We need a needle roller bearing for the output shaft of our new industrial gearbox, about 50,000 a year. The old bearing is too bulky, and the new housing leaves very little radial room. The shaft is 60 mm h5, ground and hardened to 58 to 64 HRC, with a 1 mm lead-in chamfer. The housing bore is 72 mm H7, with a 35 mm long seat between a shoulder and a cover. The fillet at the foot of the shoulder can be up to 0.8 mm.

It has to run at 10 kN radial and 1,500 rpm for at least 2,000 hours (90% survival), take shocks of 30 kN, and manage 4,000 rpm at light load. The load always points the same way in the housing. Another bearing takes the thrust, and the shaft has to slide freely through this one as it warms up. Expect up to 1 in 2,000 of tilt between shaft and bore. Radial play on the shaft should never exceed 0.07 mm, and it must never run tight. Keep it under 300 g.

The housing has its own seals and feeds oil, up to 110 °C, through a 4 mm passage at the middle of the seat. That passage sits at a different angle in each housing version, so the feed can't depend on lining anything up. Service people change these in the field without a heavy press, and the bearing goes in before the shaft, so it has to stay in one piece on its own. This is a middle-priced part: cost matters, but not at the expense of life. How and where it's made is up to you.

# The design

**What 6 mm of radial room has to carry**

Between a 60 mm shaft and a 72 mm bore there is 6 mm a side. At 1,500 rpm, 2,000 hours is 180 million turns. At 10 kN that needs a dynamic rating of 10 × 180^0.3 = 47.5 kN. For shocks I want a static safety factor of 3, so 30 kN asks for a static rating of 90 kN. The other demands are 4,000 rpm, free axial sliding, and rollers that stay put without a shaft.

**No inner ring, and a solid outer one**

An inner ring would spare the shaft, but two ring walls of about 2.5 mm leave rollers only 1 mm thick. At 26 mm long these would be too slender to roll straight. The shaft is already hard and ground, so the rollers run on it directly. It can then slide, because nothing grips it along its axis.

A thin drawn cup would be cheaper than a solid outer ring. But it needs a tight press fit to hold it and make it round, and this H7 bore and the field service rule that out. A solid ground ring, 72 mm outside with a tolerance of 0/-0.013 mm, slides in and is held by the shoulder and cover. The housing backs it under load.

**Caged rollers or a full row**

A full row would hold about 57 rollers of 3.5 mm and carry more. But neighbouring rollers rub with their surfaces moving in opposite directions. At 4,000 rpm the shaft surface passes the roller centres at 6.6 m/s, so touching rollers would rub at about 13 m/s. They would also drop out before the shaft arrives. A cage solves both problems at the cost of rollers.

**Roller size and number**

Thirty rollers of 3.5 mm diameter and 26.8 mm length bear over 25.6 mm between their edge radii.

- Dynamic rating, ISO 281: 1.1 × 75.5 × 25.6^(7/9) × 30^(3/4) × 3.5^(29/27) = 51 kN.
- Static rating, ISO 76: 44 × (1 − 3.5/63.54) × 30 × 3.5 × 25.6 = 112 kN.

With 3 mm rollers, 32 would fit, but the dynamic rating falls to about 44 kN and the life to about 1,500 hours. With 4 mm rollers the ring wall drops below 2 mm, and to about 1.3 mm under an oil groove. So 3.5 mm it is.

The count comes from the cage. Punching 2 mm strip calls for bars about 1.3 thicknesses wide, or 2.6 mm. Thirty windows leave 2.65 mm at the narrowest place; 31 would leave 2.4 mm.

The rollers are 100Cr6 bearing steel. The last 3 mm of each end falls away along an arc, by 0.013 mm where the edge radius begins, so that a tilted shaft presses less on the edge.

**A ring with its own ribs**

The raceway is 67.04 mm in diameter, which leaves a 2.48 mm wall and 0.04 mm of nominal play on the shaft. Two integral ribs, 4 mm wide and 1.32 mm high, stop the rollers with 0.2 mm of end play. Loose end washers would make the raceway easier to grind, but they add two pieces and their fastening. Instead, an undercut 0.6 mm wide and 0.25 mm deep at each rib gives the wheel its run-out.

For oil, a round-bottomed groove 5.2 mm wide and 0.7 mm deep runs round the outside at mid-width. The housing bore closes it into a channel, so the 4 mm passage finds it at any angle. One 1.5 mm hole leads from the groove's floor to the raceway. It is small because it may come to lie under the load, where it takes contact from the rollers. A 4.2 mm hole, as open as the passage, would leave 25.6 − 4.2 = 21.4 mm there, which gives 51 × (21.4/25.6)^(7/9) = 44.3 kN and only about 1,600 hours. The price is a throttled feed: at 0.1 bar, about 0.3 litres of hot oil a minute, which the roughly 120 W of friction at 10 kN and 1,500 rpm would warm by some 15 °C.

**A cage that guides in one place and catches in another**

The cage is 60.8 mm in bore, 64.2 mm outside and 32.2 mm wide. Its rims run in the 64.4 mm rib bores, which centre it within 0.1 mm.

Each window does three jobs along its length. The ends are wide, to pass oil and clear the roller's edges. Further in, flat faces guide the roller near the pitch circle, where the window is 3.7 mm wide. In the middle, two short lips stand 3.30 mm apart at the bore and keep the 3.5 mm roller from falling inward.

A groove round the outside of the cage, the waist, thins the bars to 0.55 mm at the lips. Without it the lip walls would reach the pitch circle and come within 0.04 mm of the roller, closer than the guide faces at 0.09 mm. The thin section also lets the lips spring.

With no shaft, a roller sinks 0.49 mm and rests on the lips' outer edges. The contact angle there is 12.5 degrees, above the friction angle of oiled steel (roughly 6 to 8.5 degrees), so the shaft's chamfer can lift the roller without its wedging.

**Making 50,000 bearings and 1.5 million rollers**

- **Outer ring:** turned from annealed 100Cr6 tube, drilled, deburred, through hardened and ground. Grinding after hardening is why it has undercuts.
- **Rollers:** cropped from wire and squared in a cold header, hardened, ground and barrel polished. The header forms the rounded edges. Sorting into diameter groups lets us match rollers to each raceway.
- **Cage:** milling 1.5 million windows a year in tube would be slow. We punch and shave them in 16MnCr5 strip, roll it round and weld it. The seam falls in a window, so only the two 2.6 mm rims are welded and no bar is. The cage is then turned true, case hardened so that the bars spring back, and ground outside to leave it 1.7 mm thick.

No piece is bought finished; tube, wire and strip are stock.

**Assembly from the bore**

A filled cage cannot pass the ribs. The empty cage therefore goes into the ring first, on a fixture with a 1.4 mm step that brings its windows level with the raceway. Each roller is lowered into the bore and pressed outward past the lips, which spring about 0.1 mm each. I estimate 75 to 100 N a roller, still to be tested. Then the bearing is spun, gauged with plugs and oiled.

**Check against the brief**

- **Fit in the seat:** met on diameter and fillet. It is 72 mm outside and 35 mm wide, and the 1 mm corner radius clears a 0.8 mm fillet. The seat is also 35 mm long, so the width needs a minus tolerance, to be set from the seat's.
- **Life, 2,000 hours:** met by calculation for an aligned shaft, as long as the oil hole lies outside the loaded zone: (51/10)^(10/3) = 228 million turns, or about 2,500 hours. Under the load, 25.6 − 1.5 = 24.1 mm of contact is left, which gives 51 × (24.1/25.6)^(7/9) = 48.7 kN and about 2,170 hours. That is under a tenth to spare, with the pressure at the hole's edge left out, so life there isn't shown. Life at the full tilt is to be tested.
- **Shocks of 30 kN:** met by calculation for an aligned shaft, with a static factor of 112/30 = 3.7. With the oil hole under the load, 112 × 24.1/25.6 = 105 kN still gives 3.5, before the pressure at the hole's edge. At the full tilt, to be tested.
- **Tilt of 1 in 2,000:** to be tested. Where a roller's edge radius begins, tilt closes the gap by 0.006 mm and the end relief gives 0.013 mm.
- **4,000 rpm:** to be tested. The cage turns at 0.47 of shaft speed, so its rims slide in the ribs at about 6.4 m/s.
- **Radial play:** met with shaft and ring at one temperature. The diameter under the rollers is held to 60 mm +0.030/+0.049 (F6), which gives 0.030 to 0.062 mm on an h5 shaft. A shaft about 40 °C hotter than the ring would use up the smallest play, so the buyer must name the largest difference, and warm-up is to be tested.
- **Free sliding:** met while there is radial play, as no piece locates the shaft axially; open for warm-up until that difference is known.
- **Mass under 300 g:** met, at about 260 g.
- **Oil at 110 °C:** not shown. Ring, rollers and cage are all tempered near 180 °C, which usually keeps their size up to about 120 °C, but friction can bring them to about 125 °C. All three must be tempered hotter, near 200 °C, and the oil film worked out once we know the oil's grade.
- **Oil feed at any angle:** met by the ring groove.
- **Field fitting without a heavy press:** met; ring and bore have a sliding fit.
- **In one piece without a shaft:** met by the lips, to be confirmed by a spin check on every bearing.
- **Cost:** not costed; the three pieces must be priced at 50,000 bearings a year before release.

The weak spots come from my own trade-offs and stay open. Nothing keys the ring, so it can creep round in service, slowly wear the bore and bring the oil hole under the load. A key would cost a cut in every ring and a pin in every housing, and under a load that never turns a sliding ring usually goes without. Whether the bore may wear like this is a question for the buyer. The life sum counts the contact lost at the hole but not the extra pressure at its edge, so that pressure must be worked out before release, and the life test must also be run with the hole under the load. If too little life is left, the hole's edge must be relieved or the ring keyed. The lip gap varies by about 0.03 mm with shaving, and rolling may open it if it bends the bars as well as the rims, so the first cages must be gauged. Tight lips strain the hardened bars more as the rollers snap in. A roller washed free of oil may stick on its lips until the shaft frees it. With the cage against the ribs and the shaft's play taken up, cage and shaft are only 0.28 mm apart.

design.py (build123d, millimetres) builds the pieces and their assembly, and ends with product, the parts list, where each made piece names the folder of its shop programs. Its other words: bodies: what moves as one, the first standing still; joints: a tree, each at 0 in the pose drawn; couples: gears, screws, belts and cables; order: each copy with the way it comes from, and how far; show: about six seconds of the product at work; part_of: the larger machine; yearly: how many are made in a year; spec: the ratings, loads, sizes and flows of such a product.

FILE: design.py
"""Needle roller bearing 60 x 72 x 35 with a machined outer ring, without inner ring."""
from math import pi, tan

from build123d import *


# Standard faces
OUTSIDE_D = 72
WIDTH = 35
SHAFT_D = 60
RADIAL_PLAY = 0.04  # middle of F6

# Needle rollers
ROLLERS = 30
ROLLER_D = 3.5
ROLLER_L = 26.8  # both ends ground
ROLLER_EDGE_R = 0.6
CROWN_L = 3  # each end is relieved along an arc, so that its edge takes no peak of load
CROWN_DROP = 0.02  # on the radius
CONTACT_L = ROLLER_L - 2 * ROLLER_EDGE_R
END_PLAY = 0.2  # between the ribs and in the windows
PITCH_D = SHAFT_D + RADIAL_PLAY + ROLLER_D

# Outer ring
CORNER_R = 1
RIB_D = 64.4  # ground; the rims of the cage run in it
RIB_CHAMFER = 0.2
RACE_D = PITCH_D + ROLLER_D  # raceway
RACE_L = ROLLER_L + END_PLAY  # between the ribs
UNDERCUT_W = 0.6  # run-out for the grinding wheel at each rib, beyond where the rollers bear
UNDERCUT_DEPTH = 0.25
UNDERCUT_R = 0.2
GROOVE_W = 5.2
GROOVE_DEPTH = 0.7
OIL_HOLE_D = 1.5  # small, as the ring may creep until the hole lies under the load
OIL_HOLE_ANGLE = -97.5  # from +x
OIL_HOLE = Plane.YZ.rotated((0, 0, OIL_HOLE_ANGLE)).offset(OUTSIDE_D / 2 - GROOVE_DEPTH).location

# Cage: strip, rolled round, welded, turned, then case hardened so that its bars spring back behind the rollers
CAGE_BORE = 60.8
GUIDE_PLAY = 0.2  # on the diameter: the ribs centre the cage and keep it 0.3 off the shaft
CAGE_D = RIB_D - GUIDE_PLAY
CAGE_MEAN_D = (CAGE_BORE + CAGE_D) / 2
CAGE_W = 32.2
CAGE_CHAMFER = 0.3
WAIST_D = 61.9  # a groove round the outside sinks the lips well inside the pitch circle
WAIST_W = 11
WAIST_ANGLE = 30  # its flanks
SEAM_ANGLE = -90  # from +x; the seam runs through a window, so only the two rims are welded

# Windows, from the middle to the ends; their widths are those of the flat strip and hold at CAGE_MEAN_D
LIP_W = 3.49  # 3.3 at the bore: the lips clear a running roller, and catch a loose one after 0.5 without wedging it
LIP_L = 3  # short, so that the whole bar springs as the roller snaps in
LIP_RAMP = 2
GUIDE_W = 3.6  # 3.7 at the pitch circle, where these flat faces guide the roller
GUIDE_L = 15
RELIEF_W = 3.9  # the wider ends pass oil and clear the roller's edges
RELIEF_RAMP = 1
WINDOW_L = ROLLER_L + END_PLAY
WINDOW_R = 0.6

# ISO 76 static rating in N, 112 kN; the roller right under the load takes 5 / ROLLERS of it
STATIC_RATING = 44 * (1 - ROLLER_D / PITCH_D) * ROLLERS * ROLLER_D * CONTACT_L


def make_outer_ring():
    """Axis along z, origin at mid-width."""
    with BuildPart() as ring:
        with BuildSketch(Plane.XZ) as section:
            with Locations((RIB_D / 2, 0)):
                Rectangle((OUTSIDE_D - RIB_D) / 2, WIDTH, align=(Align.MIN, Align.CENTER))
            fillet(section.vertices().group_by(Axis.X)[-1], CORNER_R)
            chamfer(section.vertices().group_by(Axis.X)[0], RIB_CHAMFER)
            # raceway between the two ribs
            Rectangle(RACE_D, RACE_L, mode=Mode.SUBTRACT)
            with GridLocations(0, RACE_L - UNDERCUT_W, 1, 2):
                RectangleRounded(RACE_D + 2 * UNDERCUT_DEPTH, UNDERCUT_W, UNDERCUT_R, mode=Mode.SUBTRACT)
            # lubrication groove
            with BuildLine():
                arc = SagittaArc((OUTSIDE_D / 2, -GROOVE_W / 2), (OUTSIDE_D / 2, GROOVE_W / 2), GROOVE_DEPTH)
                Line(arc @ 1, arc @ 0)
            make_face(mode=Mode.SUBTRACT)
        revolve(axis=Axis.Z)
        # oil hole, from the groove's floor to the raceway
        with Locations(OIL_HOLE):
            Hole(OIL_HOLE_D / 2, (OUTSIDE_D - RIB_D) / 2)
    return ring.part


def window_outline(wider=0):
    """Corners (across, along) of a window in the flat, each side moved out by wider."""
    quarter = [(LIP_W / 2, LIP_L / 2), (GUIDE_W / 2, LIP_L / 2 + LIP_RAMP), (GUIDE_W / 2, GUIDE_L / 2),
               (RELIEF_W / 2, GUIDE_L / 2 + RELIEF_RAMP), (RELIEF_W / 2, WINDOW_L / 2)]
    side = [(x, -y) for x, y in reversed(quarter)] + quarter
    return [(way * (x + wider), way * y) for way in (1, -1) for x, y in side]


def make_cage():
    """Axis along z, origin at mid-width, seam on +x."""
    with BuildPart() as window:
        # rolling bends only the rims: each bar keeps its parallel sides, so a window closes toward the bore by the pitch angle
        for d in (SHAFT_D, RACE_D):
            with BuildSketch(Plane.YZ.offset(d / 2)) as outline:
                Polygon(*window_outline((d - CAGE_MEAN_D) / 2 * tan(pi / ROLLERS)), align=None)
                ends = outline.vertices().group_by(Axis.Y)
                fillet(ends[0] + ends[-1], WINDOW_R)
        loft(ruled=True)
    with BuildPart() as cage:
        with BuildSketch(Plane.XZ) as section:
            with Locations((CAGE_MEAN_D / 2, 0)):
                Rectangle((CAGE_D - CAGE_BORE) / 2, CAGE_W)
            chamfer(section.vertices().group_by(Axis.X)[-1], CAGE_CHAMFER)
            with Locations((CAGE_D / 2, 0)):
                Trapezoid(WAIST_W, (CAGE_D - WAIST_D) / 2, WAIST_ANGLE, rotation=90, align=(Align.CENTER, Align.MIN), mode=Mode.SUBTRACT)
        revolve(axis=Axis.Z)
        with PolarLocations(0, ROLLERS):
            add(window.part, mode=Mode.SUBTRACT)
    return cage.part


def make_needle_roller():
    """Axis along z, origin at mid-length."""
    radius, end = ROLLER_D / 2, ROLLER_L / 2
    with BuildPart() as roller:
        with BuildSketch(Plane.XZ) as section:
            with BuildLine():
                body = Line((radius, CROWN_L - end), (radius, end - CROWN_L))
                upper = TangentArc(body @ 1, (radius - CROWN_DROP, end), tangent=(0, 1))
                lower = TangentArc(body @ 0, (radius - CROWN_DROP, -end), tangent=(0, -1))
                Polyline(upper @ 1, (0, end), (0, -end), lower @ 1)
            make_face()
            fillet(section.vertices().group_by(Axis.X)[1], ROLLER_EDGE_R)
        revolve(axis=Axis.Z)
    return roller.part


MIDDLE = Location((0, 0, WIDTH / 2))
POCKETS = [MIDDLE * place for place in PolarLocations(PITCH_D / 2, ROLLERS, SEAM_ANGLE)]

if __name__ == "__main__":
    needle_roller = make_needle_roller()
    assembly = Compound(children=[
        MIDDLE * make_outer_ring(),  # Outer ring-1
        MIDDLE * Rot(Z=SEAM_ANGLE) * make_cage(),  # Cage-1
        *[place * needle_roller for place in POCKETS],  # Needle roller
    ])

NUMBERED = list(enumerate(POCKETS, 1))
product = {
    "name": "Needle roller bearing 60 x 72 x 35",
    "yearly": 50000,
    "part_of": "gearbox",
    "pieces": {
        "Outer ring": {"folder": "outer_ring", "material": "bearing steel 100Cr6", "finish": "ground steel"},
        "Cage": {"folder": "cage", "material": "case-hardening steel 16MnCr5", "finish": "dull grey steel"},
        "Needle roller": {"folder": "needle_roller", "material": "bearing steel 100Cr6", "finish": "polished steel"},
    },
    "bodies": {"ring": ["Outer ring-1"], "cage": ["Cage-1"], **{f"roller {n}": [f"Needle roller-{n}"] for n, _ in NUMBERED}},
    "joints": [
        {"name": "orbit", "type": "hinge", "on": "ring", "moves": "cage", "at": MIDDLE.position, "axis": [0, 0, 1]},
        *[{"name": f"spin {n}", "type": "hinge", "on": "cage", "moves": f"roller {n}", "at": place.position, "axis": [0, 0, 1]}
          for n, place in NUMBERED],
    ],
    "couples": [{"follows": f"spin {n}", "drive": "orbit", "between": [f"Needle roller-{n}", "Outer ring-1"], "friction": True}
                for n, _ in NUMBERED],
    "order": [
        {"put": ["Outer ring-1"]},
        # the ribs pilot the cage, and a step on the fixture holds its windows level with the raceway
        {"put": ["Cage-1"], "from": [0, 0, 1], "travel": WIDTH},
        # each roller is lowered into the bore and snapped outward past two lips; it still turns, so the snap is no join
        *[{"put": [f"Needle roller-{n}"], "path": [-2 * ROLLER_D * place.x_axis.direction, [0, 0, WIDTH]]} for n, place in NUMBERED],
    ],
    "show": [{"move": {"orbit": 360}, "seconds": 6, "steady": True}],
    "spec": {
        "size": [OUTSIDE_D, OUTSIDE_D, WIDTH],
        "grams": 260,
        # oil from the housing: groove, hole, raceway, and out at the end face
        "flows": [{"of": "oil", "bar": 0, "in": (MIDDLE * OIL_HOLE * Pos(Z=-1)).position, "out": [0, CAGE_MEAN_D / 2, WIDTH - 0.7]}],
        "loads": [{"on": "Needle roller-1", "newtons": round(5 * STATIC_RATING / ROLLERS), "way": POCKETS[0].x_axis.direction}],
    },
}
